We need an electric VTOL fixed-wing quadplane camera drone for survey and inspection crews. They take off from farm tracks and clearings with no room to launch or land a plane, then cover more ground than a multicopter can. We build to order for single customers, about 60 a year, so crews will want small changes and spare parts years later. The camera module is settled: 19 mm square, 21 mm deep, 12 V, with its own inertial sensor. It has to stay steady, look from 15° above the horizon to straight down, and swing 120° to either side.

It should fly 0.8 hours on the wing with a takeoff and a landing on top, using 220 W in cruise from a 22.2 V pack. Keep it under 6 kg and 2 m of span. It has to make headway against a 10 m/s wind, and the lift rotors together need at least one and a half times its weight. Size it for 4 g in flight and for touching down at 0.5 m/s on rough ground. It works outdoors from -10 to 40 °C, in full sun and in damp air. One person must take it apart without tools into pieces no longer than 800 mm, propellers on, with no plugs to join by hand at the joints.

We have a normal small-aircraft workshop with CNC mills and lathes, laser cutting, sheet and tube bending, 3D printing in several materials, moulding and laminating contacts, bonding, painting and electronics assembly. We also have the usual suppliers of carbon stock, motors, propellers and avionics.

## Design

**What the flight asks for**

I estimate 5.4 kg, but work the loads at 56 N (5.7 kg) to leave room for wiring. Cruise at 220 W for 0.8 h takes 176 Wh. Hover draws about 40 A, or 890 W, so two minutes of it take 30 Wh. A six-cell 10 Ah pack would land with only 7% left, and lithium packs should land with some 20%. So the pack holds 12 Ah, or 266 Wh, of which 60 Wh remain.

Half the lift at 4 g is 112 N, of which an outer wing carries 60 N at 560 mm from the centreline. Each lift rotor pulls up to 26 N and the cruise propeller 40 N.

**One pair of booms for rotors and tail**

The camera needs the nose, so a propeller there would turn through its view. I put the cruise propeller behind the pod. A central tail boom would run through its disc, so two booms pass outside it and carry both the lift rotors and the tail.

The booms stand 600 mm apart. A 14 inch rotor reaches 178 mm inward, which leaves about 70 mm to the pod. The 15 inch pusher clears the boom couplings by about 90 mm and the rear rotor discs by only about 14 mm.

The front rotors lean 4° outward. In hover a rotor gives 0.244 N m for 14 N, so a thrust change Δ on all four yaws the aircraft with 4 × 0.0174Δ = 0.07Δ N m. The lean adds 2 × sin 4° × 0.298Δ = 0.04Δ in the same sense.

**Span against drag and packing**

The wing spans 1,780 mm with about 0.38 m² of area. At 18.7 m/s it flies at a lift coefficient of 0.69, and a coefficient of 1.35 puts the stall at 13.3 m/s.

Of some 6 N of drag, about 1.8 N comes from lift. A 1.2 m span would raise that part by (1.78/1.2)² = 2.2, to 4.0 N, and cruise power to about 300 W. The full 2 m would save only 0.4 N, yet stretch the packed outer wing to 782 mm.

The tail has 0.078 m² about 0.55 m behind the balance point, a tail volume of about 0.53.

**Printed skins on carbon tubes**

Moulded laminate or foam would be lighter, but needs a mould for every panel, with servo posts, spar sleeves and hatch seats bonded in afterwards. At 60 aircraft a year with customer changes, I sinter the skins in PA12 with these features in them. Wing and tail skins are 0.9 mm and the pod 1.1 mm, with openings for loose powder. Joints at 88, 318 and 642 mm from the centreline keep the wing panels short.

PA12 is too soft to carry the wing alone, so carbon does. A 16 × 14 mm joiner runs through the pod, with a 10 × 8 mm one behind it. At the centreline, 60 N × 0.56 m plus the inner wing's 52 N × 0.16 m gives 42 N m. On the main joiner's section modulus of 166 mm³ that is 253 MPa, ignoring help from the rear tube. The outer 13.9 × 12 mm spar sees 60 × 0.242 = 14.5 N m at the joint, or 124 MPa.

The booms are 10 mm square carbon tube with an 8.5 mm bore. At the fairing's mouth, 26 N × 190 mm over 80 mm³ gives 62 MPa.

**Joints that close by hand**

Each outer wing slides its two spars 100 and 50 mm into the joiners, and a sprung milled lever hooks behind a catch. The lever pivots below the catch, so a pull closes it.

Behind the wing, each boom's coupler slides over a 12 mm aluminium spigot. A sprung hook catches it first, then a thumb screw clamps the coupler on the spigot's four corner flats and takes up play both ways. At the hook's window, 26 N × 170 mm bends the spigot to about 50 MPa, well below the yield of 6061-T6.

The connectors mate as these joints close. In the boom, the 2 mm power pins reach 5 mm and the signal pins 3.5 mm, so the stout pins line up the thin ones.

**Control surfaces that grow in the sun**

The surfaces are PA12 while carbon holds their bays. At 100 ppm/K and 50 K, the 208 mm elevator grows 1.0 mm; it has 0.7 mm free at each end. The outermost aileron lug stands 289 mm from the locating one, where growth reaches 1.4 mm. Its slot leaves 1.4 mm each side, and the 0.3 mm of play at the locating lug adds to that.

With a hinge-moment coefficient of 0.5 at 18.7 m/s, an aileron needs about 0.09 N m, an elevator 0.04 and a rudder 0.02. Their servos are rated 0.25, 0.15 and 0.15 N m. All turn on 2 mm aluminium rods in reamed bores.

If a servo stalls at full travel, its aileron horn reaches nearly 60 MPa. Sintered PA12 bears roughly 48 MPa, so these horns are milled from 6061-T6, which yields at about four times that stress. This puts 6 g more behind each hinge than PA12 would. The horns' bond is to be tested at stall.

**A steady camera**

Three hollow-shaft motors aim the camera, which rolls inside a 72 mm ball. They give ±150° of pan, 20° up to 90° down, and ±40° of roll. With 0.2 kg at 36 mm radius, an acceleration of 20 rad/s² takes about 0.005 N m against 0.03 rated.

Four dampers of 3 N/mm put a turret of about 0.19 kg at 40 Hz. Hover shakes it at 6,530/60 = 109 Hz, and about a sixth gets through. Slip rings pass the wires through pan and tilt.

**Lift drives, legs and wiring**

The lift motors drive their propellers directly. Their controllers sit on finned plates under the inner wings, which keeps their heat out of the pod. Milled aluminium saddles hold the motors, bonded and pinned to the booms.

The front leg is a laser-cut aluminium strip rolled into a bow with feet about 250 mm apart. The rear leg is a bent spring wire. Tray and deck are laser-cut plywood.

Motors, propellers, controllers, servos, battery and autopilot are bought. Power runs through the wing roots, and motor and tail leads run inside the booms. Silicone hoses join the pitot tube and two static ports to the airspeed sensor. Both circuit boards get a protective coating, because outside air flows through the pod.

**Building and servicing**

Chin, legs, gimbal, pusher and avionics go into the hull first. The joiners and inner wings follow, then the front booms and controllers. The tail's fins and coupler sleeves cure with the couplers on the wing's spigots, which sets boom spacing and connector alignment. Outer wings, tray and lid come next. Propellers go on before the battery, with the supply off.

Aileron and elevator servos come out through taped covers, rudder servos unscrew from the fins' inner faces, and hinge rods can be drawn out.

**Check against the brief**

- Endurance of 0.8 h: to be tested. With two minutes of hover it takes 206 of the pack's 266 Wh, which leaves 60 Wh, or 23%, in a warm pack; one at -10 °C gives less, so the test must cover that too.
- Cruise at 220 W: an estimate, to be tested. That power gives about 18.7 m/s.
- Supply: met, 22.2 V.
- Under 6 kg: to be weighed. I estimate 5.4 kg, or 5.7 kg with room for wiring, before the legs grow.
- Under 2 m span: met, 1.78 m.
- Pieces under 800 mm: met. The outer wing with spars is 672 mm; centre and tail are shorter with their lift propellers turned fore and aft.
- No tools, no plugs at the joints: met.
- Headway in 10 m/s wind: 8.7 m/s at the estimated cruise speed; to be tested.
- Lift of 1.5 times weight: met by calculation, 104/56 = 1.86.
- Camera angles: travel met, with 20° up, 90° down and 150° to either side. A clear view at those limits is to be tested with the lens: the nose can enter the picture when the camera looks up, and the hull and front leg when it looks back. If they do within the angles asked for, the ball must hang lower, on legs longer still, to clear nose and hull, and the front leg must stand farther back. Steadiness is to be tested.
- 4 g: to be tested, with the joiner, at 253 MPa, and the bonds as the points to prove.
- Landing at 0.5 m/s on rough ground: missed, because the pusher disc reaches below the feet. Longer legs must cure this, and then be tested.
- Heat, cold and damp: hinge growth is allowed for; hot PA12 under load and damp running are to be tested.
- 60 a year: not shown. No skin needs a mould, but the hours of sintering and assembly for each aircraft are still to be worked out.
- Changes and spares: skins can be altered and printed again years later; stock or substitutes for the bought parts are still to be settled.

One weak spot must go, and two more stay open. The pusher disc reaches 13.5 mm below the feet, so the propeller runs only in the air or on a stand. Its controller must park the blades level for landing, which depends on one index sensor. Both legs must be longer by those 13.5 mm plus their give at touchdown and the height of stones and stubble, and the rear one steeper to keep its foot ahead of the disc, at some cost in weight and drag. Still to be worked out are the longer legs' give and stress at touchdown, how far the rear foot then swings toward the disc, and how much of the front leg the camera sees. The model below still has the short legs, and they hold up its release. The lift controllers' plates lie between the rotor discs, so their temperature in hover at 40 °C must be worked out, then tested; if it is too high, the plates need larger fins. The aft ground support is narrow, so the front leg resists most of the tipping. The slope and side wind that tip the aircraft must be found for the longer legs, and the rear foot widened if rough ground asks for more.

design.py (build123d, millimetres) builds the pieces and their assembly, and ends with product, the parts list, where each made piece names the folder of its shop programs. Its other words: bodies: what moves as one, the first standing still; joins: how the copies of a body hold; joints: a tree, each at 0 in the pose drawn; stops: copies that meet at the end of a range; loops: pins that close a linkage; springs: their two ends; order: each copy with the way it comes from, and how far; show: about six seconds of the product at work; yearly: how many are made in a year; spec: the ratings, loads, sizes and flows of such a product; drives: what moves each axis; tools: tool points with their payload; balances: it walks, flies, swims or balances; harnesses: wires and cables with their ends, holds and runs, cut to length. Part 1 of 4:

FILE: design.py
"""Twin-boom VTOL quadplane camera drone. x: right wing, y: forward from the nose, z: up from the feet."""

import math
from bisect import bisect
from functools import cache
from itertools import accumulate

from build123d import *


# Worked out, not flown. Weight 56 N. Hover: 6530 rpm, 0.24 N m and 9.6 A a rotor; full throttle: 8900 rpm, 26 N and 22 A, nearly twice the weight in all.
# Cruise: 18.7 m/s, 6 N of drag, 220 W; the pusher gives 40 N at most. Stall 13.3 m/s. Sized for 4 g, and for landing at 0.5 m/s.

SIDES = (-1, 1)  # left, right
BOND = 0.15  # glue line
SEAM = 0.3  # gap round hatches and covers
INSERT_HOLE, INSERT_BOSS, PILOT = 4, 8.4, 1.7  # for M3 heat-set inserts and 2.2 tapping screws


def circle_of(d, count, start=0):
    return [(d / 2 * math.cos(a), d / 2 * math.sin(a)) for a in (math.radians(start + 360 * k / count) for k in range(count))]


def corners_of(a, b):
    return [(i * a / 2, j * b / 2) for i in SIDES for j in SIDES]


POD_END = -479
POD_WALL, FRAME_T, STUB_WALL, ROOT_RIB, SLEEVE_WALL = 1.1, 1.2, 2, 4, 3
POD_ROWS = [  # y, half width, bottom, widest line, top, fullness above, fullness below
    (0, 4, 158, 162, 166, 2, 2),
    (-2, 13, 151, 161, 175, 2.2, 2.2),
    (-7, 23, 147, 160, 184, 2.4, 2.4),
    (-11, 30, 137, 160, 189, 2.6, 3),
    (-15, 35, 126, 160, 193, 2.7, 4.2),
    (-30, 48, 122.5, 160, 204, 3, 5.6),
    (-55, 59, 122, 160, 215, 3.4, 6),
    (-85, 64, 122, 160, 219, 3.7, 6),
    (-118, 68, 121.5, 160, 220, 4, 6),
    (-126, 69, 119, 160, 220, 4, 5.5),
    (-130, 70, 103, 160, 220, 4, 4.8),
    (-137, 70, 88, 160, 220, 4.2, 4.6),
    (-153, 71, 76, 160, 220, 4.4, 4.5),
    (-190, 73, 71, 160, 220, 5, 4.2),
    (-242, 72, 68, 160, 219, 6.5, 4),
    (-290, 70, 66, 162, 219, 7.5, 4),
    (-335, 68, 70, 165, 218, 7.5, 4),
    (-370, 66, 78, 168, 217, 7, 4),
    (-400, 63, 91, 172, 216, 5.5, 4),
    (-430, 55, 108, 175, 214, 3.8, 3.8),
    (-460, 40, 131, 177, 213, 2.4, 3.4),
    (-473, 37, 142, 177, 212, 2, 3),
    (POD_END, 35, 149, 177, 207, 2, 2.8),
]

# Wing
SKIN = 0.9
TRAILING_EDGE = 1.0  # blunt
STUB_X, ROOT_X, JOINT_X, TIP_X, HALF_SPAN = 36, 88, 318, 642, 890  # bonded joints at root and tip
WING_ROWS = [  # x, leading edge y and z, trailing edge y and z, thickness, camber
    (STUB_X, -188, 192, -460, 185, 29, 10),
    (60, -188, 192, -460, 185, 31, 11),
    (72, -194, 192, -460, 185, 31, 11),
    (78, -201, 192, -460, 185, 30, 11),
    (ROOT_X, -204, 192, -460, 185, 30, 11),
    (JOINT_X, -228, 193, -460, 187, 26, 9),
    (TIP_X, -250, 194, -447, 188, 22, 7),
    (700, -255, 194, -445, 188, 21, 7),
    (755, -261, 194, -443, 188, 19, 6),
    (800, -274, 195, -441, 189, 17, 5),
    (836, -297, 197, -440, 191, 14, 4),
    (866, -330, 202, -439, 198, 10, 2),
    (882, -356, 208, -439, 206, 7, 1),
    (HALF_SPAN, -371, 212, -439, 212, 4, 0),
]

# Booms and their fairings
BOOM_X, BOOM_Z, BOOM, BOOM_BORE = 300, 181, 10, 8.5
FAIRING_END = -465
FAIRING_ROWS = [  # as the pod's
    (-207, 8, 182, 187, 191, 3, 3),
    (-212, 11, 180, 187, 194, 3, 3),
    (-222, 14, 178, 187, 196, 3, 3.5),
    (-240, 14.5, 174, 186, 198, 3, 4),
    (-270, 14.5, 172, 185, 198, 3, 4),
    (-335, 14.5, 172, 185, 200, 5, 4),
    (-368, 16, 172, 186, 209, 7, 4),
    (-410, 16, 172, 187, 209, 7, 4),
    (-445, 16, 172, 187, 208, 6, 4),
    (-459, 15, 172, 186, 204, 5, 4),
    (FAIRING_END, 12, 173, 185, 198, 4, 4),
]

# Tail
TAIL_Z, TAIL_END, FIN_X = 287, -980, 259
STAB_X = 248  # the fins' joint
STAB_ROWS = [  # x, leading edge y, thickness
    (0, -815, 16), (58, -817, 16), (110, -823, 16), (162, -832, 16), (215, -843, 16), (STAB_X, -849, 16)]
STAB_TIP_ROWS = [STAB_ROWS[-1], (254, -850, 16), (259, -852, 15.6), (262, -855, 13), (264, -860, 8)]
FIN_ROWS = [  # z, leading edge y, trailing edge y, thickness
    (125, -890, -968, 7), (128, -874, -969, 11), (136, -856, -970, 14), (146, -841, -970, 16), (159, -829, -970, 17),
    (175, -823, -970, 18), (190, -824, -970, 18), (240, -832, -970, 18), (272, -838, -971, 18),
    (283, -841, TAIL_END, 18), (289, -846, TAIL_END, 17), (293, -864, -945, 12)]
FIN_ROOM_ROWS = [  # drawn in where the skin slopes
    (129, -878, -964, 10), (136, -859, -968, 13.4), (146, -843, -969, 15.7), (159, -830.5, -969, 16.8), (175, -824, -969, 17.8),
    (190, -824.5, -969, 17.8), (240, -832.5, -969, 17.8), (272, -838.5, -970, 17.8), (283, -843, -970, 17.6), (289, -852, -950, 14)]
FIN_ROOT_ROWS = [  # x, front y, rear y, bottom, top
    (262, -823, -921, 170, 194), (290, -822, -921, 171, 192), (298, -824, -912, 173, 190), (305, -832, -903, 174.5, 187.5)]
TAIL_SPAR_Y, TAIL_SPAR, TAIL_SPAR_X = -900, 8, 260
FIN_SPAR_Y, FIN_SPAR_Z, FIN_SPAR_X = -889, (189, 277), (250.6, 254.6)

# Pod openings and fittings
CHIN_Y, RIM_Z, RIM_HEIGHT = -123, 161, 6  # joint of chin and hull
HATCH_KNEE, HATCH_END = (-183, 186), -242
SILL_Z, SILL_X = 208, 55
LID_EDGE = [(SILL_X, -385), (44, -410), (24, -444)]
LID_SCREWS = [(s * 46, -237) for s in SIDES]  # under the hatch
VENT_X, VENT_Y, VENT = 35, -378, (22, 2.4)
CAP_Y, CAP_D, CAP_FLOOR, CAP_TOP = -413, 45, 204, 218.5
KEY_Z, KEY_TIP, KEY_LUG, KEY_TRAVEL = 156, -31.5, (-26.3, -33), 6
KEY_D, KEY_BEND, KEY_SHANK, KEY_HANDLE = 2.5, 4, 30.5, 7
KEY_BARREL, KEY_BARREL_Y, KEY_COLLAR = 6, (-2.5, -26), (4.4, -24, 2)  # collar: diameter, rear face, length
STATIC_AT, STATIC_LENGTH, STATIC_BOSS, TEE_ARM = (71.8, -200.5, 108.5), 12, (8, 6), 7.5  # a static port in each side
FRAME_YS = (-165, -280, -386)
STRINGER_X, STRINGER_H, STRINGER_Y = 10, 9, (-190, -400)
DRAIN_D, DRAIN_YS, LEG_DRAIN_D = 4, (-198, -295), 5  # the front drain passes through the leg
TRAY_Z, TRAY_T, TRAY_Y = 155, 3, (-54, -214)
TRAY_SCREWS = [(s * x, y) for x, y in ((51, -77), (55, FRAME_YS[0])) for s in SIDES]
DECK_Z, DECK_T, DECK_Y, DECK_X = 104, 2, (-158, -382), 48
DECK_TOP = DECK_Z + DECK_T
DECK_SCREWS = [(s * 43, y + ahead) for y, ahead in zip(FRAME_YS, (0, 13, 11)) for s in SIDES]  # a driver passes the spars
TIE_X, TIE_Y, TIE_Z = 66, -335, 193  # tie bars in the wing roots

# Spars: y, z, centre tube's diameter, how far the outer tube plugs in
MAIN_SPAR, REAR_SPAR = (FRAME_YS[1], 197.5, 16, 100), (FRAME_YS[2], 195.5, 10, 50)
SPARS, SPAR_WALL, SPAR_END, SPAR_PLAY, SPAR_LEAD, GLUE_PORT = (MAIN_SPAR, REAR_SPAR), 1, 672, 0.1, 0.5, 2
INNER_RIBS, OUTER_RIBS, TIP_RIB, STAB_RIBS, FIN_RIB = (150, 192), (385, 450, 515, 580), 755, (0, 70, 135, 200), 235
SPAR_SCREW_XS = (BOOM_X, 341)  # they hold the tubes, plugged together, while the bond cures
LATCH_X, LATCH_Y, LATCH_WIDTH, LATCH_FLOOR, LATCH_TOP = (307, 338), -300, 18, 206.5, 212.8
LATCH_EDGE, LATCH_FLUTE = 0.8, (2, 5.5, 0.5)  # flutes: diameter, y, depth
LATCH_UNDER, LATCH_HOOK, LATCH_PLAY, CATCH = 211.3, 207.3, 0.2, (314.5, 209)
LATCH_PIVOT, LATCH_PIN, LATCH_SPRING_X, LATCH_TRAVEL = (326.5, 207.5), 2.5, 334.5, 11  # pivoted below the catch, so a pull closes it
LATCH_BASE_X, LATCH_BASE_Z, LATCH_BASE_WIDTH, LATCH_STOP = (319.4, 340.3), (202, 212.2), 22, 209
LATCH_OUTLINE = [  # x, z, corner radius
    (LATCH_X[1], LATCH_TOP, 0.3), (LATCH_X[0], LATCH_TOP, 0.5), (LATCH_X[0], LATCH_UNDER, 0.5), (CATCH[0] - 2, LATCH_HOOK, 1),
    (CATCH[0] - LATCH_PLAY, LATCH_HOOK, 0.2), (CATCH[0] - LATCH_PLAY, LATCH_UNDER, 2.1),
    (324, LATCH_UNDER, 2.1), (324, 205, 2.4), (329, 205, 2.4), (329, LATCH_UNDER, 2.1), (LATCH_X[1], LATCH_UNDER, 0.2)]
WING_PLUG = (-322, 198, 10, 5)  # y, z, width, height
PLUG_FLANGE, PLUG_FLOAT = (14, 8, 1), 0.7  # the plug finds its place, and is bonded while mated
COMPASS, COMPASS_AT, COMPASS_PORT, COMPASS_BAY = (20, 14, 6), (128, -234, 184.2), (-3, 0, 4), (26, 18)  # 100 or more from motors and power leads
PITOT_X, PITOT_Z, PITOT_TIP, PITOT_D, PITOT_LENGTH, PITOT_BORE = -137, 194, -191.5, 2.5, 34, 1.5
PITOT_SHANK, PITOT_NOSE = 3, 11

# Control surfaces
HINGE_ROD, HINGE_HOLE, HINGE_GAP, HINGE_BEVEL = 2, 2.3, 2.8, 28
HINGE_BEARING, AILERON_BEARING, TAIL_BEARING = 2.1, 24, 6  # each surface's ends are reamed: diameter, depths
AILERON_HINGE, AILERON_X, AILERON_LUGS, AILERON_TRAVEL = (-402, 196.5), (321.5, 640), (341, 484, 630), 20
ELEVATOR_HINGE, ELEVATOR_X, ELEVATOR_GAP, ELEVATOR_TRAVEL = (-939, 288.5), (40, STAB_X), 2.4, 25
AILERON_SLOTS, ELEVATOR_PLAY = (3, 4.2, 5.2), 0.7  # in the sun the surfaces grow more than their bays, which the carbon spars hold
RUDDER_Y, RUDDER_Z, RUDDER_TRAVEL = -930, (152, 266), 25
AILERON_ROD, ELEVATOR_ROD, RUDDER_ROD = (319, 637), (-263, 263), (125.5, 276)  # each can be drawn out
ARM, PLATE, ARM_RISE = 15, 1.5, 2.5  # servo arms and horns: radius, thickness, height over the case
PUSHROD, LINK_HOLE, AILERON_HORN_T = 2, 2.1, 2
ELEVATOR_HORN_Y = (-944, -966)
# servos: middle of the case's top face at the output, way of the case along y, length, thickness, height
AILERON_SERVO = ((331, -358, 192.5), 1, 30, 10, 28)
ELEVATOR_SERVO = ((158, -862, 284.5), -1, 24, 9, 18)
RUDDER_SERVO = ((247.5, -868, BOOM_Z), 1, 24, 12, 16)
SERVO_NOSE, SERVO_LUG, SERVO_SOCKET, COVER_T = 5, 3, 10, 0.8
SERVO_WEB_Z = 200  # webs above this tie the aileron servo's posts to the ribs on both sides
RUDDER_ARM, BALL_D, BALL_RISE, BALL_TOP, LINK_LENGTH, LINK_THREAD = 18, 4.8, 3, 2.5, 12, 6
RUDDER_HORN = (245, -934, 203)

# Lift drives
FRONT_ROTOR_Y, REAR_ROTOR_Y, CANT, BLADE_ANGLE = -17, -645, 4, 47.5  # the front booms are rolled outward, which helps yaw
FRONT_BOOM, REAR_BOOM = (5, -275), (-489.5, -872)
MOTOR_D, MOTOR_H, MOTOR_BASE, MOTOR_BAND = 50, 27, 5.6, (6, 19.5)
MOTOR_HOLES = circle_of(25, 4, 45)  # standard motor face: four M3 on a 25 circle
PROP_HOLES, PROP_HUB = [(-6, 0), (6, 0)], 4  # standard propeller face: 4 pilot, two M3 at 12
SADDLE, SADDLE_BOTTOM, SADDLE_TOP, SADDLE_CORNER = (26, 38), -1, 7.5, 4
SADDLE_COUNTERBORE, SADDLE_PIN_Z, SADDLE_PIN_DEPTH, WIRE_SLOT = (6, 3), 1.8, 22, (6.5, 34)
LIFT_BLADE = [  # radius, leading edge across and up, trailing edge across and up, thickness
    (17, 6, 2, -6, 2, 3), (24, 7, 2.6, -7.5, 1.6, 3), (31, 10, 5, -15, -3, 3), (42, 12, 6, -18.5, -9.5, 3), (60, 12, 5.5, -17.5, -8, 2.8),
    (100, 11.5, 4, -14, -2.5, 2.2), (140, 9.5, 3.2, -10.5, 0, 1.6), (170, 7, 2.8, -7.5, 1, 1.1), (177.8, 4, 2.6, -6, 1.3, 0.8)]
ESC, ESC_X, ESC_YS = (40, 20, 8), 231, (-321, -349)
BAY_X, BAY_Y, BAY_Z, BAY, COOLING_PLATE, COOLING_SCREWS = 238, -335, 186, (64, 54), (78, 68, 1), corners_of(70, 60)
FINS, FIN_PITCH, FIN_T, FIN_H = 11, 6, 1, 6
ESC_PITCH, BULLET = 6, 3.5  # phase sockets

# Boom couplers; heights from the boom's axis
SPIGOT, SPIGOT_WALL, SPIGOT_Y, SLEEVE_Y = 12, 1, (-420, -488), (-488, -513)
SPIGOT_CORNER, SPIGOT_SEAT, SPIGOT_LEAD, SLEEVE_WALL_T, SLEEVE_CORNER = 1, 22.5, 0.4, 0.8, 2  # the sleeve leaves a glue line of 0.2 round the boom
COUPLER_WIDTH, COUPLER_BORE, COUPLER_TOP, COUPLER_SLIT = 17, 12.3, 8.5, (2, -498)  # the sleeve is bonded behind the slit only
BORE_CORNER, BORE_LEAD = 1.25, 0.7  # the clamp wedges the spigot's four corner flats, which takes up the play both ways
COUPLER_OUTLINE = [  # y, height, corner radius
    (-466, -7.5, 0.5), (-466, COUPLER_TOP, 0.5), (-472, COUPLER_TOP, 2.2), (-472, 16, 1), (-495, 16, 1), (-495, COUPLER_TOP, 2.2),
    (-513, COUPLER_TOP, 1), (-513, -7.5, 1), (-498, -7.5, 3), (-490, -15.5, 3), (-482, -15.5, 3), (-474, -7.5, 3)]
ROCKER_WIDTH, ROCKER_PLAY, ROCKER_TRAVEL, ROCKER_KEEL, ROCKER_TAIL = 10, 0.2, 9, 9.3, 15
HOOK_TIP, HOOK_RAKE, HOOK_WIDTH = (-477.5, 4.4), 35, 4  # undercut past 31 degrees, so a pull on the boom draws it in
HOOK_LAND, HOOK_NOSE = 0.7, (-472.7, 6.2)  # the ramp between them is flat enough for the spigot to lift it dry
HOOK_ROOT = HOOK_TIP[0] + (ROCKER_KEEL - HOOK_TIP[1]) * math.tan(math.radians(HOOK_RAKE))
ROCKER_OUTLINE = [(-470, 15, 0.5), (-470, 18.5, 1.5), (-488, 19.5, 20), (-508, 19, 6), (-515, 16.5, 0.6), (-515, ROCKER_TAIL, 0.5),
                  (-493.5, ROCKER_TAIL, 2.2), (-493.5, ROCKER_KEEL, 2), (HOOK_ROOT, ROCKER_KEEL, 2.2), (*HOOK_TIP, 0.2),
                  (HOOK_TIP[0] + HOOK_LAND, HOOK_TIP[1], 1), (*HOOK_NOSE, 0.5), (-472.5, 13.5, 2.2)]
PIVOT, STOP_PIN, STOP_HOLE, PIN_HOLE = (-490, 12.5), (-481, 12.5), (-481, 11.8, 3.4), 2.05
HOOK_WAY, HOOK_WINDOW = (-474.8, 7), ((-3.3, 3.3), (-477.4, -472.6), 1.1)  # in coupler and spigot
SPRING_Y, SPRING_D, SPRING_SEATS = -504, 6, (7.7, 15.8)
PINCH, SLEEVE_SCREW_Y, WITNESS_YS = (-486, -11.5), -504, (-481, -491)
# Boom connector: each contact and its joint lie potted in a bore of their own
POWER_CONTACTS = {"U": (-2, 2), "V": (2, 2), "W": (-2, -2)}
SIGNAL_CONTACTS = {str(k): (1.7 + x, z - 1.7) for k, (x, z) in enumerate(corners_of(2, 2), 1)}
POWER_CONTACT, SIGNAL_CONTACT = (2.8, 2, 5), (1.2, 0.6, 3.5)  # diameters of barrel and pin, reach: the power pins enter first, and line up the others
INSULATOR, INSULATOR_TAIL, INSULATOR_LENGTH, BARREL_LENGTH = 9.8, 8.3, 12, 8.5

# Pusher
PUSHER_Z = 177  # the disc reaches below the feet: the pusher runs only in the air or on a stand, and is parked level
PUSHER_D, PUSHER_LENGTH, PUSHER_SHAFT = 41.5, 40, 5
FIREWALL_Y, FIREWALL_T, FIREWALL_SCREWS = -475.5, 2, corners_of(51, 11)
FIREWALL_OUTLINE = [(29.5, -9), (29.5, 9), (13, 23.5), (-13, 23.5), (-29.5, 9), (-29.5, -9), (-13, -23.5), (13, -23.5)]
DRIVER_Y, DRIVER_D, DRIVER_FLANGE, DRIVER_PILOT, DRIVER_LENGTH, SHAFT_LENGTH, PUSHER_HUB = -479.6, 24, 5, 8, 16, 25, 11.5
DRIVE_PINS, DRIVE_PIN_DEPTH, PUSHER_WASHER = [(0, -7.5), (0, 7.5)], 3.5, (20, 5.2, 1.5)  # the pins clock the blades to the motor's index
PUSHER_NOTCH = (22, 150.5)  # width and floor, under the motor: leads and cooling air pass
PUSHER_BLADE = [
    (6, 6, 4, -6, -4, 4), (22, 8, 5.5, -9, -5.5, 5), (50, 13, 6.5, -15, -6, 4.2), (80, 14, 6, -16, -4.5, 3.4),
    (120, 11.5, 4.5, -13, -2.1, 2.4), (160, 7.5, 3, -9, -0.3, 1.5), (183, 4, 2.1, -5, 0.5, 1), (190.5, 1.5, 1.8, -3, 0.9, 0.7)]

PAD_Z, LEG_T, LEG_FLAT, LEG_RADIUS, LEG_ANGLE = 66, 2.5, 47, 50, 51
LEG_ROOT, LEG_KNEE, LEG_FOOT = (-165, -232), (-170, -204), (-178, -201)  # front and rear edge
LEG_SHIN = (PAD_Z - LEG_T - LEG_RADIUS * (1 - math.cos(math.radians(LEG_ANGLE)))) / math.sin(math.radians(LEG_ANGLE))
LEG_SCREWS = [(x, y - 198) for x, y in corners_of(56, 34)]
SKID_D, SKID_X, SKID_BEND, SKID_RAKE, SKID_TURN, SKID_LEG, SKID_FOOT_Y = 3.5, 41, 7, 35, 122, 128, -468

# Gimbal; sizes from the middle of the ball
BALL, BALL_R, BALL_WALL, WELL_D = (0, -79, 101), 36, 1.4, 84
DRUM_X, CHEEK_X, DRUM_BACK, MOUNT_WALL = 18.2, 19.2, 30.5, 1.5
GIMBAL_MOTOR_D, GIMBAL_MOTOR_H, GIMBAL_BORE = 28, 10.5, 6
STATOR_HOLES, ROTOR_HOLES = circle_of(14, 3), circle_of(14, 3, 60)
ROOF_Z, ROLL_Y, CAMERA_Y, CAMERA = 38, -21, 7, 19
BEZEL_D, BEZEL_Y, WINDOW_D, SIDE_CAP_D, SIDE_CAP_X, SIDE_CAP_T = 32, 37, 28, 22, 32.4, 1.5
GIMBAL_PLATE_Z, GIMBAL_PLATE_T, DAMPERS, DAMPER_H = ROOF_Z + MOUNT_WALL + GIMBAL_MOTOR_H, 1.5, circle_of(100, 4, 45), 10
CHEEK_SCREWS, DRUM_SCREWS = corners_of(54, 30), [circle_of(52, 1, a)[0] for a in (55, 108, -80)]
SLIP_RING, SPINDLE, ROOF_TIE_X = (5.9, 10), (3, 2.3), -17  # capsules in the pan shaft and the trunnion
CONTROLLER, CONTROLLER_AT = (26, 24, 6), (0, -138.5, 132)  # the gimbal's controller
CONTROLLER_PORTS = {"link": (0, -7, 6), "pan": (-7, 5, 4), "ring": (5, 5, 6)}
TRUNNION_D, TRUNNION_FLANGE, TRUNNION_LENGTH, TRUNNION_BORE, BEARING_X = 7.99, (12, 1), 9.5, 6, 20.2
HOUSING_D, HOUSING_LENGTH, HOUSING_SEAT, HOUSING_BORE = 18, 6, (16, 5.2), 14  # seat H7 for a 688 bearing
PAN_POSTS, TILT_PEG, ROLL_TAB = circle_of(50, 2, 45), circle_of(48, 1, 123.5)[0], (8, 20)  # stops past each range
CLINCH_SHANK, CLINCH_HOLE = 4.2, 4.1  # of the pan stops

# Supply and avionics
BATTERY, BATTERY_Y, BATTERY_Z, STRAP_YS, STRAP = (98, 152, 47), -136, 160, (-100, -190), 16
SWITCH_AT, SWITCH_WALL, SWITCH_BUSH, SWITCH_LUGS = (69.5, -255, 160), 3.5, 7, 15  # under the right wing
AVIONICS_BOARD, AVIONICS_Y, AVIONICS_HOLES = (76, 72), -284, [(s * 34, y) for y in (24, -32) for s in SIDES]
POWER_BOARD, POWER_Y, POWER_HOLES, INLET_HOLES = (76, 54), -349, corners_of(68, 46), [(-7, 21), (7, 21)]
BOARD_T, SPACER, SPACER_STUD, SPACER_THREAD = 1.6, 6, 7, 4
BOARD_Z = DECK_TOP + SPACER
BOARD_SCREWS = [(x, y + AVIONICS_Y) for x, y in AVIONICS_HOLES] + [(x, y + POWER_Y) for x, y in POWER_HOLES]
AUTOPILOT, AUTOPILOT_AT, PAD_T = (54, 39, 17), (4, -226), 2
AUTOPILOT_PORTS = {  # x, y on its top, pins
    "power": (-19, -15, 6), "pwm": (-2, -15, 12), "can": (15, -15, 4), "gnss": (17, -3, 6), "i2c": (-19, -3, 4), "compass": (1, -3, 4),
    "telemetry": (-14, 9, 6), "rc": (4, 9, 3), "switch": (18, 9, 2)}
RADIO, RADIO_AT, RADIO_PORTS = (50, 32, 14), (-12, -178), {"supply": (-16, -11, 5), "telemetry": (2, -11, 6)}
RECEIVER, RECEIVER_AT, RECEIVER_PORT = (16, 24, 7), (26, -180), (0, -7, 3)
AIRSPEED, AIRSPEED_AT, AIRSPEED_PORT = (18, 24, 7), (-37, -233.5), (0, 7, 4)
PUSHER_ESC, PUSHER_ESC_PORT, PUSHER_ESC_PHASES, SHELF = (50, 26, 10), (18, -7, 3), (-8, -7), (-406, 122)


# ---------------------------------------------------------------- plain solids

X, Y, Z = Vector(1, 0, 0), Vector(0, 1, 0), Vector(0, 0, 1)
FAR = 1100
ALL = (-FAR, FAR)
ON_BASE = (Align.CENTER, Align.CENTER, Align.MIN)


def block(xs, ys, zs):
    """A box between two values on each axis."""
    return Solid.make_box(*(abs(b - a) for a, b in (xs, ys, zs)), Plane((min(xs), min(ys), min(zs))))


def rod(d, start, way, length):
    return Solid.make_cylinder(d / 2, length, Plane(Vector(start), z_dir=way))


def cone(d0, d1, start, way, length):
    return Solid.make_cone(d0 / 2, d1 / 2, length, Plane(Vector(start), z_dir=way))


def about(middle, size):
    return middle - size / 2, middle + size / 2


def prism(axis, span, corners, radius=0):
    """An outline drawn on the other two axes, in the order x, y, z, and extruded over span. A corner may bring its own radius."""
    k = "xyz".index(axis)
    points = [Vector(*c[:k], span[0], *c[k:2]) for c in corners]
    face = Face(Wire.make_polygon(points))
    for point, corner in zip(points, corners):
        if r := corner[2] if len(corner) > 2 else radius:
            face = face.fillet_2d(r, [face.vertices().sort_by_distance(point)[0]])
    return Solid.extrude(face, (X, Y, Z)[k] * (span[1] - span[0]))


def slab(axis, span, us, vs, radius):
    """A box whose edges along axis are rounded."""
    return prism(axis, span, [(us[0], vs[0]), (us[1], vs[0]), (us[1], vs[1]), (us[0], vs[1])], radius)


def turned(profile):
    """(radius, z) points revolved about z."""
    return Solid.revolve(Face(Wire.make_polygon([(r, 0, z) for r, z in profile])), 360, Axis.Z)


def seat(at, way=Z, across=None):
    """A place whose z points along way."""
    return Location(Plane(Vector(at), x_dir=across, z_dir=way))


def join(*solids):
    add(solids, clean=False)


def cut(*solids):
    add(solids, clean=False, mode=Mode.SUBTRACT)


def keep(solid):
    add(solid, clean=False, mode=Mode.INTERSECT)


def left_of(piece):
    with BuildPart() as part:
        join(piece.mirror(Plane.YZ))
    return part.part


# ---------------------------------------------------------------- faired bodies

def faired(rows, count, sizes):
    """Rows at even steps on curves that pass through the given ones without overshoot; the first columns are sizes."""
    steps = [math.hypot(b[0] - a[0], max(abs(v - u) for u, v in zip(a[1:sizes], b[1:sizes]))) for a, b in zip(rows, rows[1:])]
    rates = [[(v - u) / h for u, v in zip(a, b)] for a, b, h in zip(rows, rows[1:], steps)]
    slopes = [rates[0], *([2 * p * q / (p + q) if p * q > 0 else 0 for p, q in zip(a, b)] for a, b in zip(rates, rates[1:])), rates[-1]]
    run, out = [0, *accumulate(steps)], []
    for i in range(count):
        s = run[-1] * i / (count - 1)
        k = min(bisect(run, s) - 1, len(steps) - 1)
        t, h = (s - run[k]) / steps[k], steps[k]
        out.append([(1 + 2 * t) * (1 - t) ** 2 * a + t * (1 - t) ** 2 * h * p + t * t * (3 - 2 * t) * b + t * t * (t - 1) * h * q
                    for a, b, p, q in zip(rows[k], rows[k + 1], slopes[k], slopes[k + 1])])
    return out


def oval(y, half, bottom, mid, top, above, below, points=7):
    """Points round a superelliptic section, from the keel up the right side and down the left."""
    side = []
    for high, power in ((bottom - mid, below), (top - mid, above)):
        turns = [k * math.pi / 400 for k in range(201)]
        reach = [(math.cos(t) ** power + math.sin(t) ** power).real ** (-1 / power) for t in turns]
        fine = [Vector(half * r * math.cos(t), y, mid + high * r * math.sin(t)) for r, t in zip(reach, turns)][::1 if high > 0 else -1]
        run = [0, *accumulate((b - a).length for a, b in zip(fine, fine[1:]))]
        for k in range(points):
            i = bisect(run, s := run[-1] * k / points) - 1
            side.append(fine[i] + (fine[i + 1] - fine[i]) * ((s - run[i]) / (run[i + 1] - run[i])))
    return [*side, Vector(0, y, top), *(Vector(-p.X, p.Y, p.Z) for p in side[:0:-1])]


def streamlined(rows, count, wall=0):
    """A body along y. With wall: the room inside it."""
    rings = [oval(*row) for row in faired(rows, count, 5)]
    if wall:
        def inward(k, i):
            along = rings[min(k + 1, count - 1)][i] - rings[max(k - 1, 0)][i]
            return (rings[k][(i + 1) % len(rings[k])] - rings[k][i - 1]).cross(along).normalized() * -wall
        rings = [[p + inward(k, i) for i, p in enumerate(ring)] for k, ring in enumerate(rings)]
        rings[0] = [Vector(p.X, rows[0][0] - wall, p.Z) for p in rings[0]]
        rings[-1] = [Vector(p.X, rows[-1][0] + wall, p.Z) for p in rings[-1]]
    return Solid.make_loft([Wire(Edge.make_spline(ring, periodic=True, parameters=list(range(len(ring) + 1)))) for ring in rings])


def aerofoil(place, nose, tail, thick, camber=0, wall=0, edge=TRAILING_EDGE):
    """A NACA four-digit section from nose to tail, each (y, height). With wall: the room inside it."""
    chord = nose[0] - tail[0]

    def half(s):
        return 5 * thick * (0.2969 * s ** 0.5 - 0.126 * s - 0.3516 * s ** 2 + 0.2843 * s ** 3 - 0.1036 * s ** 4) + s * edge / 2

    def skin(u):
        s = min(u * u, 1)
        arch = 1 - ((s - 0.4) / (0.4 if s < 0.4 else 0.6)) ** 2
        return Vector(nose[0] - s * chord, nose[1] + s * (tail[1] - nose[1]) + camber * arch + math.copysign(half(s), u))

    last = max(k / 1000 for k in range(300, 986) if half(k / 1000) > wall + 0.6) ** 0.5 if wall else 1
    points = []
    for k in range(-14, 15):
        u = last * k / 14
        way = (skin(u + 0.001) - skin(u - 0.001)).normalized()
        p = skin(u) + Vector(-way.Y, way.X) * wall
        points.append(Vector(place(p.X, p.Y)))
    return Wire([Edge.make_spline(points, parameters=list(range(29))), Edge.make_line(points[-1], points[0])])


@cache
def pod(wall=0):
    return streamlined(POD_ROWS, 64, wall)


@cache
def fairing(wall=0):
    return streamlined(FAIRING_ROWS, 36, wall).translate(X * BOOM_X)


def wing_section(x, nose_y, nose_z, tail_y, tail_z, thick, camber, wall=0):
    return aerofoil(lambda y, z: (x, y, z), (nose_y, nose_z), (tail_y, tail_z), thick, camber, wall)


@cache
def wing(x0, x1, wall=0):
    """The right wing between two of its rows."""
    rows = [row for row in WING_ROWS if x0 <= row[0] <= x1]
    rows = faired(rows, 2 * len(rows), 5) if len(rows) > 2 else rows
    return Solid.make_loft([wing_section(*row, wall) for row in rows if row[5] > 10 * wall])


def stab_section(x, nose, thick, wall=0):
    return aerofoil(lambda y, z: (x, y, z), (nose, TAIL_Z), (TAIL_END, TAIL_Z), thick, wall=wall)


@cache
def stabiliser(wall=0):
    """The right half of the stabiliser."""
    return Solid.make_loft([stab_section(*row, wall) for row in STAB_ROWS])


def fin_section(z, nose, tail, thick, wall=0):
    return aerofoil(lambda y, x: (x, y, z), (nose, FIN_X), (tail, FIN_X), thick, wall=wall, edge=2)


@cache
def fin(wall=0):
    """The right fin."""
    return Solid.make_loft([fin_section(*row, wall) for row in faired(FIN_ROOM_ROWS if wall else FIN_ROWS, 30, 3)])


@cache
def fin_root(wall=0):
    """The stub between the right fin and its boom."""
    def section(x, front, rear, bottom, top):
        front, rear, bottom, top = front - wall, rear + wall, bottom + wall, top - wall
        upper = [(front - 4, top - 3.5), (front - 16, top - 0.3), (rear + 40, top), (rear + 18, top - 0.6), (rear + 3, top - 4)]
        ring = [(rear, (top + bottom) / 2), *((y, top + bottom - z) for y, z in upper[::-1]), (front, (top + bottom) / 2), *upper]
        return Wire(Edge.make_spline([(x, y, z) for y, z in ring], periodic=True, parameters=[0, 8, 23, 45, 82, 95, 104, 113, 126, 163, 185, 200, 208]))
    return Solid.make_loft([section(*row) for row in FIN_ROOT_ROWS], ruled=True)


# ---------------------------------------------------------------- pod

def lid_prism(grow, zs, front):
    """The plan of the deck opening, from front aft."""
    side = [(SILL_X + grow, front), *((x + grow * a, y - grow * b) for (x, y), (a, b) in zip(LID_EDGE, ((1, 0.2), (0.9, 0.45), (0.55, 1))))]
    side = [side[0], *((*p, r + grow) for p, r in zip(side[1:], (50, 80, 16)))]
    return prism("z", zs, side + [(-p[0], *p[1:]) for p in side[::-1]])


def canopy_prism(gap):
    """All that lies above the hatch's lower edge."""
    y, z = HATCH_KNEE
    return prism("x", (-90, 90), [(20, RIM_Z), (CHIN_Y + gap, RIM_Z), (y + gap, z), (y + gap, 240), (20, 240)])


def leg_pad(wall=0):
    rings = [slab("z", (z, z + 1), (wall - x, x - wall), (front - wall, rear + wall), r - wall).faces().sort_by(Axis.Z)[0].outer_wire()
             for z, x, front, rear, r in ((PAD_Z + wall, LEG_FLAT, LEG_ROOT[0] + 1, LEG_ROOT[1] - 1, 4), (92, 56, -160, -240, 14))]
    return Solid.make_loft(rings, ruled=True)


def rim_prism(grow):
    side = [(half + grow * (1 - 0.6 * (y > -10)), y + grow * 0.6 * (y > -20)) for y, half, *_ in POD_ROWS[1:11]]
    edge = Edge.make_spline([(x, y, RIM_Z - RIM_HEIGHT) for x, y in [*side[::-1], (0, grow * 0.8), *((-x, y) for x, y in side)]])
    return Solid.extrude(Face(Wire([edge, Edge.make_line(edge @ 1, edge @ 0)])), Z * RIM_HEIGHT)


def joint_frame(ys):
    return block(ALL, ys, (0, TRAY_Z - 1.5)) - slab("y", ALL, (-30, 30), (134, 200), 6)


CHIN_DOWELS = [(s * 52, 142) for s in SIDES]


def make_chin():
    damper_z = BALL[2] + GIMBAL_PLATE_Z - DAMPER_H
    posts = [(x, y + BALL[1], damper_z) for x, y in DAMPERS] + [(x, y, TRAY_Z) for x, y in TRAY_SCREWS[:2]]
    with BuildPart() as room:
        join(pod(POD_WALL))
        cut(joint_frame((CHIN_Y + FRAME_T, CHIN_Y - 1)), rod(WELL_D + 2.4, (0, BALL[1], 100), Z, 29))
        cut(*(rod(8, p, -Z, 50) for p in posts), block((-4.5, 4.5), (KEY_BARREL_Y[1] + 2, 5), (KEY_Z - 4.5, 170)), block(about(0, FRAME_T), (KEY_BARREL_Y[1] + 4, 5), (100, KEY_Z)))
    with BuildPart() as part:
        join(pod())
        cut(room.part)
        keep(block(ALL, (CHIN_Y, FAR), (0, RIM_Z)))
        join((rim_prism(0.8) - rim_prism(-4)) & block(ALL, (CHIN_Y, FAR), ALL))  # rim under the hatch
        cut(rod(WELL_D, (0, BALL[1], 100), Z, 40))  # cooling air enters round the gimbal
        cut(*(rod(INSERT_HOLE, p, -Z, 7) for p in posts))
        cut(rod(KEY_BARREL + 2 * BOND, (0, KEY_BARREL_Y[1], KEY_Z), Y, 30))
        cut(*(rod(4.3, (x, CHIN_Y, z), Y, 2) for x, z in CHIN_DOWELS))
    return part.part


SKID_PLACE = Pos(0, SKID_FOOT_Y, SKID_D / 2) * Rot(90 - SKID_RAKE, 0, 0)
SKID_TOP = SKID_BEND + SKID_LEG
SKID_SCREWS = [SKID_PLACE * seat((s * (SKID_X + SKID_D / 2), SKID_TOP - 8, 0), X * s) for s in SIDES]  # where set screws bear on the wire


def make_hull():
    stub, stub_room = wing(STUB_X, ROOT_X), wing(STUB_X, ROOT_X, STUB_WALL) & block((45, ROOT_X - ROOT_RIB), ALL, ALL)
    with BuildPart() as room:
        join(pod(POD_WALL), stub_room, stub_room.mirror(Plane.YZ), leg_pad(1.4))
        cut(joint_frame((CHIN_Y + 1, CHIN_Y - FRAME_T)), block(ALL, (FIREWALL_Y + 1.6, -FAR), ALL))
        for y, top in zip(FRAME_YS, (TRAY_Z, 230, 230)):  # frames, open over the deck and along the keel
            cut(block(ALL, about(y, FRAME_T), (0, top)) - slab("y", ALL, (-51, 51), (DECK_Z, 260), 2) - slab("y", ALL, (-22, 22), (40, DECK_Z - 8), 6))
        keel = [(y, bottom + STRINGER_H) for y, _, bottom, *_ in POD_ROWS if STRINGER_Y[1] <= y <= STRINGER_Y[0]]
        cut(*(prism("x", about(s * STRINGER_X, 2), [*keel, *((y, 0) for y in STRINGER_Y[::-1])]) for s in SIDES))  # belly stringers
        cut(lid_prism(1.5, (SILL_Z - 1.4, 240), HATCH_KNEE[0] + 2))  # sill and coaming
        cut(*(rod(d + 2 * SLEEVE_WALL, (s * 51, y, z), X * s, 40) for y, z, d, _ in SPARS for s in SIDES))  # spar sleeves
        cut(*(rod(INSERT_BOSS, (x, y, DECK_Z), -Z, 9) for x, y in DECK_SCREWS), *(rod(INSERT_BOSS, (x, y, TRAY_Z), -Z, 9) for x, y in TRAY_SCREWS[2:]))
        cut(*(block(about(x, FRAME_T), (y, FRAME_YS[k // 2]), (0, DECK_Z - 1)) for k, (x, y) in enumerate(DECK_SCREWS[2:], 2)))  # webs from the bosses to their frames
        cut(*(rod(9, (x, y, PAD_Z), Z, 8) for x, y in LEG_SCREWS), *(block(ALL, about(y, FRAME_T), (0, PAD_Z + 7)) for _, y in LEG_SCREWS[:2]))  # leg bosses
        cut(*(block((s * 20, s * 45), (FIREWALL_Y + 6.5, POD_END), about(PUSHER_Z, 19)) for s in SIDES))  # firewall pads
        cut(block(ALL, (FRAME_YS[2] - 4, SHELF[0] - 15), (SHELF[1] - FRAME_T, SHELF[1])))  # shelf of the pusher controller
        for s in SIDES:  # sockets of the rear leg
            cut(rod(11, (s * SKID_X, SKID_TOP + 2, 0), -Y, 38).moved(SKID_PLACE), block(about(s * SKID_X, 1.6), (FRAME_YS[2] - 5, -420), (80, SHELF[1] - 0.6)))
        cut(*(rod(INSERT_BOSS, (0, 0, 0), Z, 22).moved(place) for place in SKID_SCREWS))
        _, y, z = CONTROLLER_AT  # shelf of the gimbal controller, on a web
        cut(block(about(0, CONTROLLER[0]), (CHIN_Y, y - CONTROLLER[1] / 2), (z - FRAME_T, z)), block(about(0, FRAME_T), (CHIN_Y, y), (60, z - 0.6)))
    with BuildPart() as part:
        join(pod(), stub, stub.mirror(Plane.YZ), leg_pad())
        cut(room.part, block(ALL, (CHIN_Y, FAR), ALL), canopy_prism(0))
        cut(lid_prism(SEAM, (SILL_Z, 240), -170), lid_prism(-3.5, (SILL_Z - 3, 240), -170))  # deck opening
        for x, y in LID_SCREWS:
            join(slab("z", (SILL_Z - 6, SILL_Z), about(x + math.copysign(2, x), 13), about(y, 9), 3))
            cut(rod(INSERT_HOLE, (x, y, SILL_Z), -Z, 6))
        for s in SIDES:  # tie bars, and the rear leg's holes
            join(block((s * (TIE_X - 6), s * (ROOT_X - 0.6)), about(TIE_Y, 5), (TIE_Z - 2, TIE_Z)), block((s * (TIE_X - 6), s * (TIE_X - 4)), about(TIE_Y, 9), (TIE_Z - 2, TIE_Z)))
            cut(rod(SKID_D + 2 * BOND, (s * SKID_X, SKID_TOP, 0), -Y, 45).moved(SKID_PLACE))
        join(*(cone(4, 3.4, (x, CHIN_Y, z), Y, 3) for x, z in CHIN_DOWELS))
        cut(*(hole.moved(place) for place in SKID_SCREWS for hole in (rod(3.2, (0, 0, -1), Z, 2), rod(INSERT_HOLE, (0, 0, 1), Z, 25))))
        for s in SIDES:
            port = (s * STATIC_AT[0], *STATIC_AT[1:])
            join(rod(STATIC_BOSS[0], port, X * -s, STATIC_BOSS[1]))
            cut(rod(PITOT_SHANK + 2 * BOND, port, X * -s, STATIC_BOSS[1]))
        cut(*(rod(d + 2 * BOND, (-100, y, z), X, 200) for y, z, d, _ in SPARS))
        cut(*(way for s in SIDES for way in root_ways((s * 80, s * 90))))
        cut(*(rod(INSERT_HOLE, (x, y, DECK_Z), -Z, 7) for x, y in DECK_SCREWS), *(rod(INSERT_HOLE, (x, y, TRAY_Z), -Z, 7) for x, y in TRAY_SCREWS[2:]))
        cut(*(rod(INSERT_HOLE, (x, y, PAD_Z), Z, 6.5) for x, y in LEG_SCREWS))
        cut(prism("y", (FIREWALL_Y, POD_END - 1), [(x * 1.015, PUSHER_Z + z * 1.015) for x, z in FIREWALL_OUTLINE], 5))
        cut(rod(PUSHER_D + 2, (0, POD_END, PUSHER_Z), Y, 20), *(rod(INSERT_HOLE, (x, FIREWALL_Y, PUSHER_Z + z), Y, 7) for x, z in FIREWALL_SCREWS))
        cut(slab("y", (POD_END, FIREWALL_Y + 4), about(0, PUSHER_NOTCH[0]), (PUSHER_NOTCH[1], PUSHER_Z), 2))
        join(rod(15, SWITCH_AT, X, SWITCH_WALL))
        cut(rod(SWITCH_BUSH + 0.3, SWITCH_AT, X, SWITCH_WALL))
        cut(*(rod(DRAIN_D, (0, y, 60), Z, 12) for y in DRAIN_YS))
    return part.part


def make_nose_hatch():
    with BuildPart() as room:
        join(pod(POD_WALL))
        cut(*(block((s * (SILL_X - 1.2), s * 90), (HATCH_KNEE[0] + 1.5, -FAR), (SILL_Z, 240)) for s in SIDES))
        cut(block((-4, 4), KEY_LUG, ALL), block((-20, 20), (HATCH_END + 6, -FAR), (215, 240)))
    with BuildPart() as part:
        join(pod())
        cut(room.part)
        keep(canopy_prism(SEAM) + block((-SILL_X, SILL_X), (-170, HATCH_END + 0.5), (SILL_Z, 240)))
        front, rear = KEY_LUG  # the lug stands behind the latch's barrel, so the hatch lifts at its nose before it can leave its tongue
        join(prism("x", (-4, 4), [(front, RIM_Z + 1), (front, KEY_Z + 2.5), (front - 2.6, KEY_Z - 4.5), (rear, KEY_Z - 4.5), (rear, RIM_Z + 1)]))
        join(prism("x", (-18, 18), [(HATCH_END + 2, 215.2), (HATCH_END - 4.5, 215.2), (HATCH_END - 4.5, 216.8), (HATCH_END - 3, 217.6), (HATCH_END + 2, 217.6)]))  # tongue
        cut(rod(KEY_D + 0.3, (0, front, KEY_Z), -Y, front - rear))
    return part.part


def make_deck_lid():
    front, rear = HATCH_END - 0.5, LID_EDGE[-1][1]
    with BuildPart() as part:
        join(pod())
        keep(lid_prism(0, (SILL_Z, 240), front))
        cut((pod(POD_WALL) & lid_prism(-1.2, (200, 240), -200)) - rod(CAP_D + 2.6, (0, CAP_Y, 190), Z, 40))
        join(rod(CAP_D + 2.6, (0, CAP_Y, CAP_FLOOR - 1.2), Z, 6))  # well of the satellite receiver
        cut(rod(CAP_D + 2 * BOND, (0, CAP_Y, CAP_FLOOR), Z, 20), slab("z", (190, 210), (-7, 7), about(CAP_Y + 8, 9), 2))
        for x, y in LID_SCREWS:
            join(block((x - math.copysign(4, x), math.copysign(SILL_X - 1.6, x)), (y + 4, front - 8), (SILL_Z, SILL_Z + 2)))
            join(block((x, math.copysign(SILL_X - 0.5, x)), (front, front - 8), (SILL_Z, SILL_Z + 2)))
            cut(rod(3.4, (x, y, SILL_Z), Z, 2))
        join(prism("x", (-8, 8), [(rear + 0.6, 208.4), (rear + 0.6, 209.6), (rear + 5.4, 209.6), (rear + 5.4, 205), (rear + 1, 205), (rear + 1, 206), (rear + 2, 206.4), (rear + 3.9, 206.4), (rear + 3.9, 208.4)]))  # hook under the sill
        cut(*(slab("z", (210, 230), about(s * VENT_X, VENT[0]), about(VENT_Y, VENT[1]), 1.1) for s in SIDES))
    return part.part


def make_receiver_cap():
    r, h = CAP_D / 2, CAP_TOP - CAP_FLOOR
    with BuildPart() as part:
        with BuildSketch(Plane.XZ):
            Polygon((r - 1.2, 0), (r, 0), (r, h - 5), (r - 2.5, h), (0, h), (0, h - 1.2), (r - 3.3, h - 1.2), (r - 1.2, h - 5.3), align=None)
        revolve(axis=Axis.Z)
        fillet(part.edges().sort_by(Axis.Z)[-1], 1)
    return part.part


def bent_wire(d, moves, start=(0, 0), heading=0):
    """Wire bent in the xy plane: a move is a length, or (angle to the left, radius)."""
    at, way, edges = Vector(*start), X.rotate(Axis.Z, heading), []
    profile = Face(Wire.make_circle(d / 2, Plane(at, z_dir=way)))
    for move in moves:
        if isinstance(move, tuple):
            end = at + way.rotate(Axis.Z, move[0] / 2) * 2 * move[1] * math.sin(math.radians(abs(move[0]) / 2))
            edges.append(Edge.make_tangent_arc(at, way, end))
            way = way.rotate(Axis.Z, move[0])
        else:
            edges.append(Edge.make_line(at, end := at + way * move))
        at = end
    with BuildPart() as part:
        sweep(profile, Wire(edges))
    return part.part


def make_hatch_key():
    """The sprung bolt of the hatch latch; x runs forward from its tip."""
    d, y, length = KEY_COLLAR
    with BuildPart() as part:
        join(bent_wire(KEY_D, [KEY_SHANK, (90, KEY_BEND), KEY_HANDLE]), rod(d, (y - KEY_TIP, 0, 0), X, length))
    return part.part


def make_key_barrel():
    (front, rear), (d, y, length) = KEY_BARREL_Y, KEY_COLLAR
    with BuildPart() as part:
        join(rod(KEY_BARREL, (0, rear, 0), Y, front - rear))
        chamfer(part.edges().filter_by(GeomType.CIRCLE), 0.3)
        cut(rod(KEY_D + 0.1, (0, rear, 0), Y, front - rear), rod(d + 0.2, (0, y, 0), Y, length + KEY_TRAVEL))
    return part.part

def skid_moves():
    """Down one leg, through the W of the feet and up the other."""
    rise = math.radians(SKID_TURN - 90)
    slant = (SKID_X - SKID_BEND * (1 + 2 * math.sin(rise))) / math.cos(rise)
    return [SKID_LEG, (SKID_TURN, SKID_BEND), slant, (180 - 2 * SKID_TURN, SKID_BEND), slant, (SKID_TURN, SKID_BEND), SKID_LEG]


def make_rear_leg():
    return bent_wire(SKID_D, skid_moves(), (-SKID_X, SKID_TOP), -90)


def leg_edges(u):
    """Front and rear edge of the front leg at the fraction u of its bow."""
    return LEG_ROOT[0] + (LEG_KNEE[0] - LEG_ROOT[0]) * u, LEG_KNEE[1] + (LEG_ROOT[1] - LEG_KNEE[1]) * (1 - u) ** 3


def make_front_leg():
    def section(u, edges, along=0):
        out = Z.rotate(Axis.Y, LEG_ANGLE * u)
        base = Vector(LEG_FLAT, 0, PAD_Z - LEG_T - LEG_RADIUS) + out * LEG_RADIUS + out.rotate(Axis.Y, 90) * along
        return Wire.make_polygon([base + Y * edges[0], base + Y * edges[1], base + Y * edges[1] + out * LEG_T, base + Y * edges[0] + out * LEG_T])
    with BuildPart() as part:
        join(block((0, LEG_FLAT), LEG_ROOT, (PAD_Z - LEG_T, PAD_Z)))
        join(Solid.make_loft([section(k / 8, leg_edges(k / 8)) for k in range(9)]))
        join(Solid.make_loft([section(1, LEG_KNEE), section(1, LEG_FOOT, LEG_SHIN)]))
        mirror(about=Plane.YZ)
        cut(*(rod(3.4, (x, y, PAD_Z), -Z, LEG_T) for x, y in LEG_SCREWS), rod(LEG_DRAIN_D, (0, DRAIN_YS[0], PAD_Z), -Z, LEG_T))
    return part.part


def make_battery_tray():
    with BuildPart() as part:
        with BuildSketch():
            with Locations((0, sum(TRAY_Y) / 2)):
                RectangleRounded(BATTERY[0], TRAY_Y[0] - TRAY_Y[1], 6)
            for x, y in TRAY_SCREWS[1::2]:  # ears
                with Locations((0, y)):
                    RectangleRounded(2 * x + 11, 18, 4)
            with Locations(*TRAY_SCREWS):
                Circle(1.7, mode=Mode.SUBTRACT)
            with Locations((0, BALL[1] - 20)):  # way of the gimbal's wires
                RectangleRounded(20, 58, 6, mode=Mode.SUBTRACT)
        extrude(amount=TRAY_T)
    return part.part


def make_avionics_deck():
    front, rear = DECK_Y
    with BuildPart() as part:
        with BuildSketch():
            with Locations((0, (front + rear) / 2)):
                RectangleRounded(2 * DECK_X, front - rear, 4)
            with Locations(*DECK_SCREWS, *BOARD_SCREWS):
                Circle(1.7, mode=Mode.SUBTRACT)
            with Locations((0, AVIONICS_Y), (0, POWER_Y)):  # air under the boards
                RectangleRounded(52, 40, 8, mode=Mode.SUBTRACT)
        extrude(amount=DECK_T)
    return part.part


def pad(width, length):
    with BuildPart() as part:
        with BuildSketch():
            RectangleRounded(width, length, 3)
        extrude(amount=PAD_T)
    return part.part


def make_grip_pad():
    return pad(24, BATTERY[1] - 12)


def make_autopilot_pad():
    return pad(AUTOPILOT[0] - 4, AUTOPILOT[1] - 4)


# ---------------------------------------------------------------- wing

def root_ways(xs):
    """Openings in the root ribs for the harness and the pitot hose."""
    return slab("x", xs, about(TIE_Y, 50), (TIE_Z, TIE_Z + 13), 5), rod(12, (xs[0], -250, 199), X * (xs[1] - xs[0]), abs(xs[1] - xs[0]))


def rib(rows, section, at, posts, way=X):
    """A 1 mm rib with a 2.5 mm rim, and a post (y, width) round each spar."""
    k = bisect([row[0] for row in rows], at) - 1
    t = (at - rows[k][0]) / (rows[k + 1][0] - rows[k][0])
    window = Solid.extrude(Face(section(*(a + t * (b - a) for a, b in zip(rows[k], rows[k + 1])), SKIN)), way * 3).translate(-way)
    across = Z if way == X else X
    window = (window.translate(across * 2.5) & window.translate(across * -2.5)).cut(*(block(ALL, about(*post), ALL) for post in posts))
    return (block((at, at + 1), ALL, ALL) if way == X else block(ALL, ALL, (at, at + 1))).cut(*window.solids())


def wing_ribs(xs, less=0):
    """Ribs, each with a collar round both spars."""
    return [solid for x in xs for solid in (rib(WING_ROWS, wing_section, x, [(y, d + 8) for y, _, d, _ in SPARS]),
                                            *(block((x - 2, x + 3), about(y, d - less + 3), ALL) for y, _, d, _ in SPARS))]


def spar_bores(xs, less=0):
    return [rod(d - less + 2 * BOND, (xs[0], y, z), X, xs[1] - xs[0]) for y, z, d, _ in SPARS]


def glue_ports(xs):
    """Adhesive is injected into each collar from below, once the spars are in"""
    return [rod(GLUE_PORT, (x + 0.5, y, z), -Z, 20) for x in xs for y, z, _, _ in SPARS]


def spar_screw_seats(x):
    """Where the set screws bear on the spars."""
    return [(x, y, z + d / 2 - (SPAR_WALL + SPAR_PLAY / 2) * (abs(x) > JOINT_X)) for y, z, d, _ in SPARS]


def latch_pocket(grow):
    zs = (LATCH_FLOOR - grow, 230)
    return block((LATCH_X[0] + 5, LATCH_X[1] + BOND + grow), about(LATCH_Y, LATCH_WIDTH + 0.6 + 2 * grow), zs) + rod(21 + 2 * grow, (LATCH_X[0] + 4, LATCH_Y, zs[0]), Z, 25).cut(block((LATCH_X[0] + 7.5, FAR), ALL, ALL))


def latch_well(grow, top=230):
    (x0, x1), floor = LATCH_BASE_X, LATCH_BASE_Z[0]
    return block((x0 - grow, x1 + grow), about(0, LATCH_BASE_WIDTH + 2 * grow), (floor - grow, top))


def servo_screws(servo):
    """Middles of a lying servo's two lugs."""
    (x, y, z), way, length, _, height = servo
    return [(x + height / 2, y + way * u, z) for u in (-SERVO_NOSE - SERVO_LUG, length - SERVO_NOSE + SERVO_LUG)]


def bay_outline(servo, grow, zs):
    (x, y, _), way, length, _, height = servo
    return slab("z", zs, (x - 6 - grow, x + height + 3 + grow), about(y + way * (length / 2 - SERVO_NOSE), length + 13 + 2 * grow), 1.5 + grow)


def bay_floor(servo):
    return servo[0][2] - servo[3] / 2 - 0.3 - COVER_T


def servo_posts(servo):
    return [rod(5.4, (x, y, z + 1), Z, 30) for x, y, z in servo_screws(servo)]


def open_servo_bay(servo):
    """A frame in the lower skin, with a recess for the cover, and pilot holes in the posts."""
    floor = bay_floor(servo)
    join(bay_outline(servo, 3.4, (floor, floor + 3.6)))
    cut(bay_outline(servo, 0, (floor - 3, floor + 4)), bay_outline(servo, 2.2, (floor - 3, floor + COVER_T)))
    cut(*(rod(PILOT, (x, y, z + 1), Z, 5.5) for x, y, z in servo_screws(servo)))


def servo_cover(servo):
    (x, y, _), floor = servo[0], bay_floor(servo)
    with BuildPart() as part:
        join(bay_outline(servo, 2, (floor, floor + COVER_T)).translate((-x, -y, -floor)))
        cut(slab("z", (-1, 2), (-ARM_RISE - PLATE - 1, 1 - ARM_RISE), (-8, 8), 1.5))
    return part.part


def make_aileron_servo_cover():
    return servo_cover(AILERON_SERVO)


def make_elevator_servo_cover():
    return servo_cover(ELEVATOR_SERVO)


def boom_place(s, y=0, cant=0):
    return Pos(s * BOOM_X, y, BOOM_Z) * Rot(0, s * cant, 0)


def square_bar(size, ys, radius):
    return slab("y", ys, about(0, size), about(0, size), radius)


@cache
def inner_wing():
    plug_y, plug_z, plug_w, plug_h = WING_PLUG
    with BuildPart() as room:
        join(wing(ROOT_X, JOINT_X, SKIN), fairing(1.2) & block(ALL, (-236, -458), ALL))
        cut(block((0, ROOT_X + 1.2), ALL, ALL), block((JOINT_X - 1.2, FAR), ALL, ALL), *wing_ribs(INNER_RIBS))
        cut(*(block(xs, about(y, d + 3), (188, FAR)) for y, _, d, _ in SPARS for xs in ((0, ROOT_X + 6), (279, 284), (JOINT_X - 8, FAR))))
        for size, ys in ((BOOM + 0.6, (0, FRONT_BOOM[1] - 1)), (SPIGOT + 0.6, (SPIGOT_Y[0] + 1, -FAR))):  # boom sockets, webbed to the upper skin
            cut(block(about(BOOM_X, size + 3), ys, (0, BOOM_Z + size / 2 + 1.5)), block(about(BOOM_X, 1.6), ys, ALL))
        cut(*(block(about(BOOM_X, 8), about(y, d + 4), (186.5, FAR)) for y, _, d, _ in SPARS))  # collars and a web lead the booms' loads into the joiners
        cut(block(about(BOOM_X, 1.6), (REAR_SPAR[0], SPIGOT_Y[0]), (186.5, FAR)))
        cut(latch_pocket(1), block((JOINT_X - 8, FAR), about(plug_y, plug_w + 3), about(plug_z, plug_h + 3)))
        cut(*(rod(6.4, Vector(p) - Z, Z, 20) for p in spar_screw_seats(SPAR_SCREW_XS[0])))
    with BuildPart() as part:
        join(wing(ROOT_X, JOINT_X), fairing())
        cut(room.part, *spar_bores((0, FAR)), *root_ways((ROOT_X - 1, ROOT_X + 2)))
        cut(*glue_ports(INNER_RIBS))
        bush = square_bar(SPIGOT - 2 * SPIGOT_WALL - 0.4, (SPIGOT_Y[0], SPIGOT_Y[0] - 4), 1)  # keeps the wires off the spigot's edge
        wire_way = square_bar(7.8, (FRONT_BOOM[1] + 1, SPIGOT_Y[0] - 5), 1.5)
        cut(square_bar(BOOM + 2 * BOND, (0, FRONT_BOOM[1]), 0.8).moved(boom_place(1, cant=CANT)))
        cut(*(solid.moved(boom_place(1)) for solid in (square_bar(SPIGOT + 2 * BOND, (SPIGOT_Y[0], -FAR), 0) - bush, wire_way)))
        cut(latch_pocket(0) - block((CATCH[0], FAR), ALL, (0, CATCH[1])))  # leaves the catch
        cut(block((JOINT_X - 9, FAR), about(plug_y, plug_w + 2 * BOND), about(plug_z, plug_h + 2 * BOND)))
        cut(*(rod(3, Vector(p) - Z, Z, 20) for p in spar_screw_seats(SPAR_SCREW_XS[0])))
        # bay of the two lift controllers
        join(slab("z", (BAY_Z, BAY_Z + 2), about(BAY_X, COOLING_PLATE[0] + 3), about(BAY_Y, COOLING_PLATE[1] + 3), 5))
        join(*(rod(5.4, (BAY_X + x, BAY_Y + y, BAY_Z), Z, 7) for x, y in COOLING_SCREWS))
        cut(slab("z", (170, BAY_Z), about(BAY_X, COOLING_PLATE[0] + 0.6), about(BAY_Y, COOLING_PLATE[1] + 0.6), 4))
        cut(slab("z", (170, BAY_Z + 4), about(BAY_X, BAY[0]), about(BAY_Y, BAY[1]), 4), *(rod(PILOT, (BAY_X + x, BAY_Y + y, BAY_Z), Z, 7) for x, y in COOLING_SCREWS))
    return part.part


def compass_bay(grow, zs):
    return slab("z", zs, *(about(0, size + 2 * grow) for size in COMPASS_BAY), 1.5 + grow)


def make_right_inner_wing():
    with BuildPart() as part:
        join(inner_wing(), compass_bay(3.4, (0, 3)).translate(COMPASS_AT))
        cut(compass_bay(0, (-3, 4)).translate(COMPASS_AT), compass_bay(2.2, (-3, COVER_T)).translate(COMPASS_AT))
    return part.part


def make_compass_cover():
    with BuildPart() as part:
        join(compass_bay(2, (0, COVER_T)))
    return part.part


def make_left_inner_wing():
    with BuildPart() as part:
        join(inner_wing().mirror(Plane.YZ))
        cut(rod(6, (PITOT_X, PITOT_TIP, PITOT_Z), -Y, 25))  # the hose is drawn out here to go on the pitot tube
    return part.part


def hinge_wedge(axis, span, hinge, inset=0):
    """All that lies behind a control surface's bevelled nose."""
    y, across = hinge
    back = 20 * math.tan(math.radians(HINGE_BEVEL))
    nose = y + 2.1 - inset * 1.15
    corners = [(nose, across + 0.9), (nose - back, across + 20.9), (y - 90, across + 20.9), (y - 90, across - 20.9), (nose - back, across - 20.9), (nose, across - 0.9)]
    return prism(axis, span, corners if axis == "x" else [c[::-1] for c in corners])


def hinge_bore(start, way, length, depth):
    """Close at both ends, and relieved between them."""
    return rod(HINGE_BEARING, Vector(start) - way, way, length + 2), rod(HINGE_HOLE, Vector(start) + way * depth, way, length - 2 * depth)
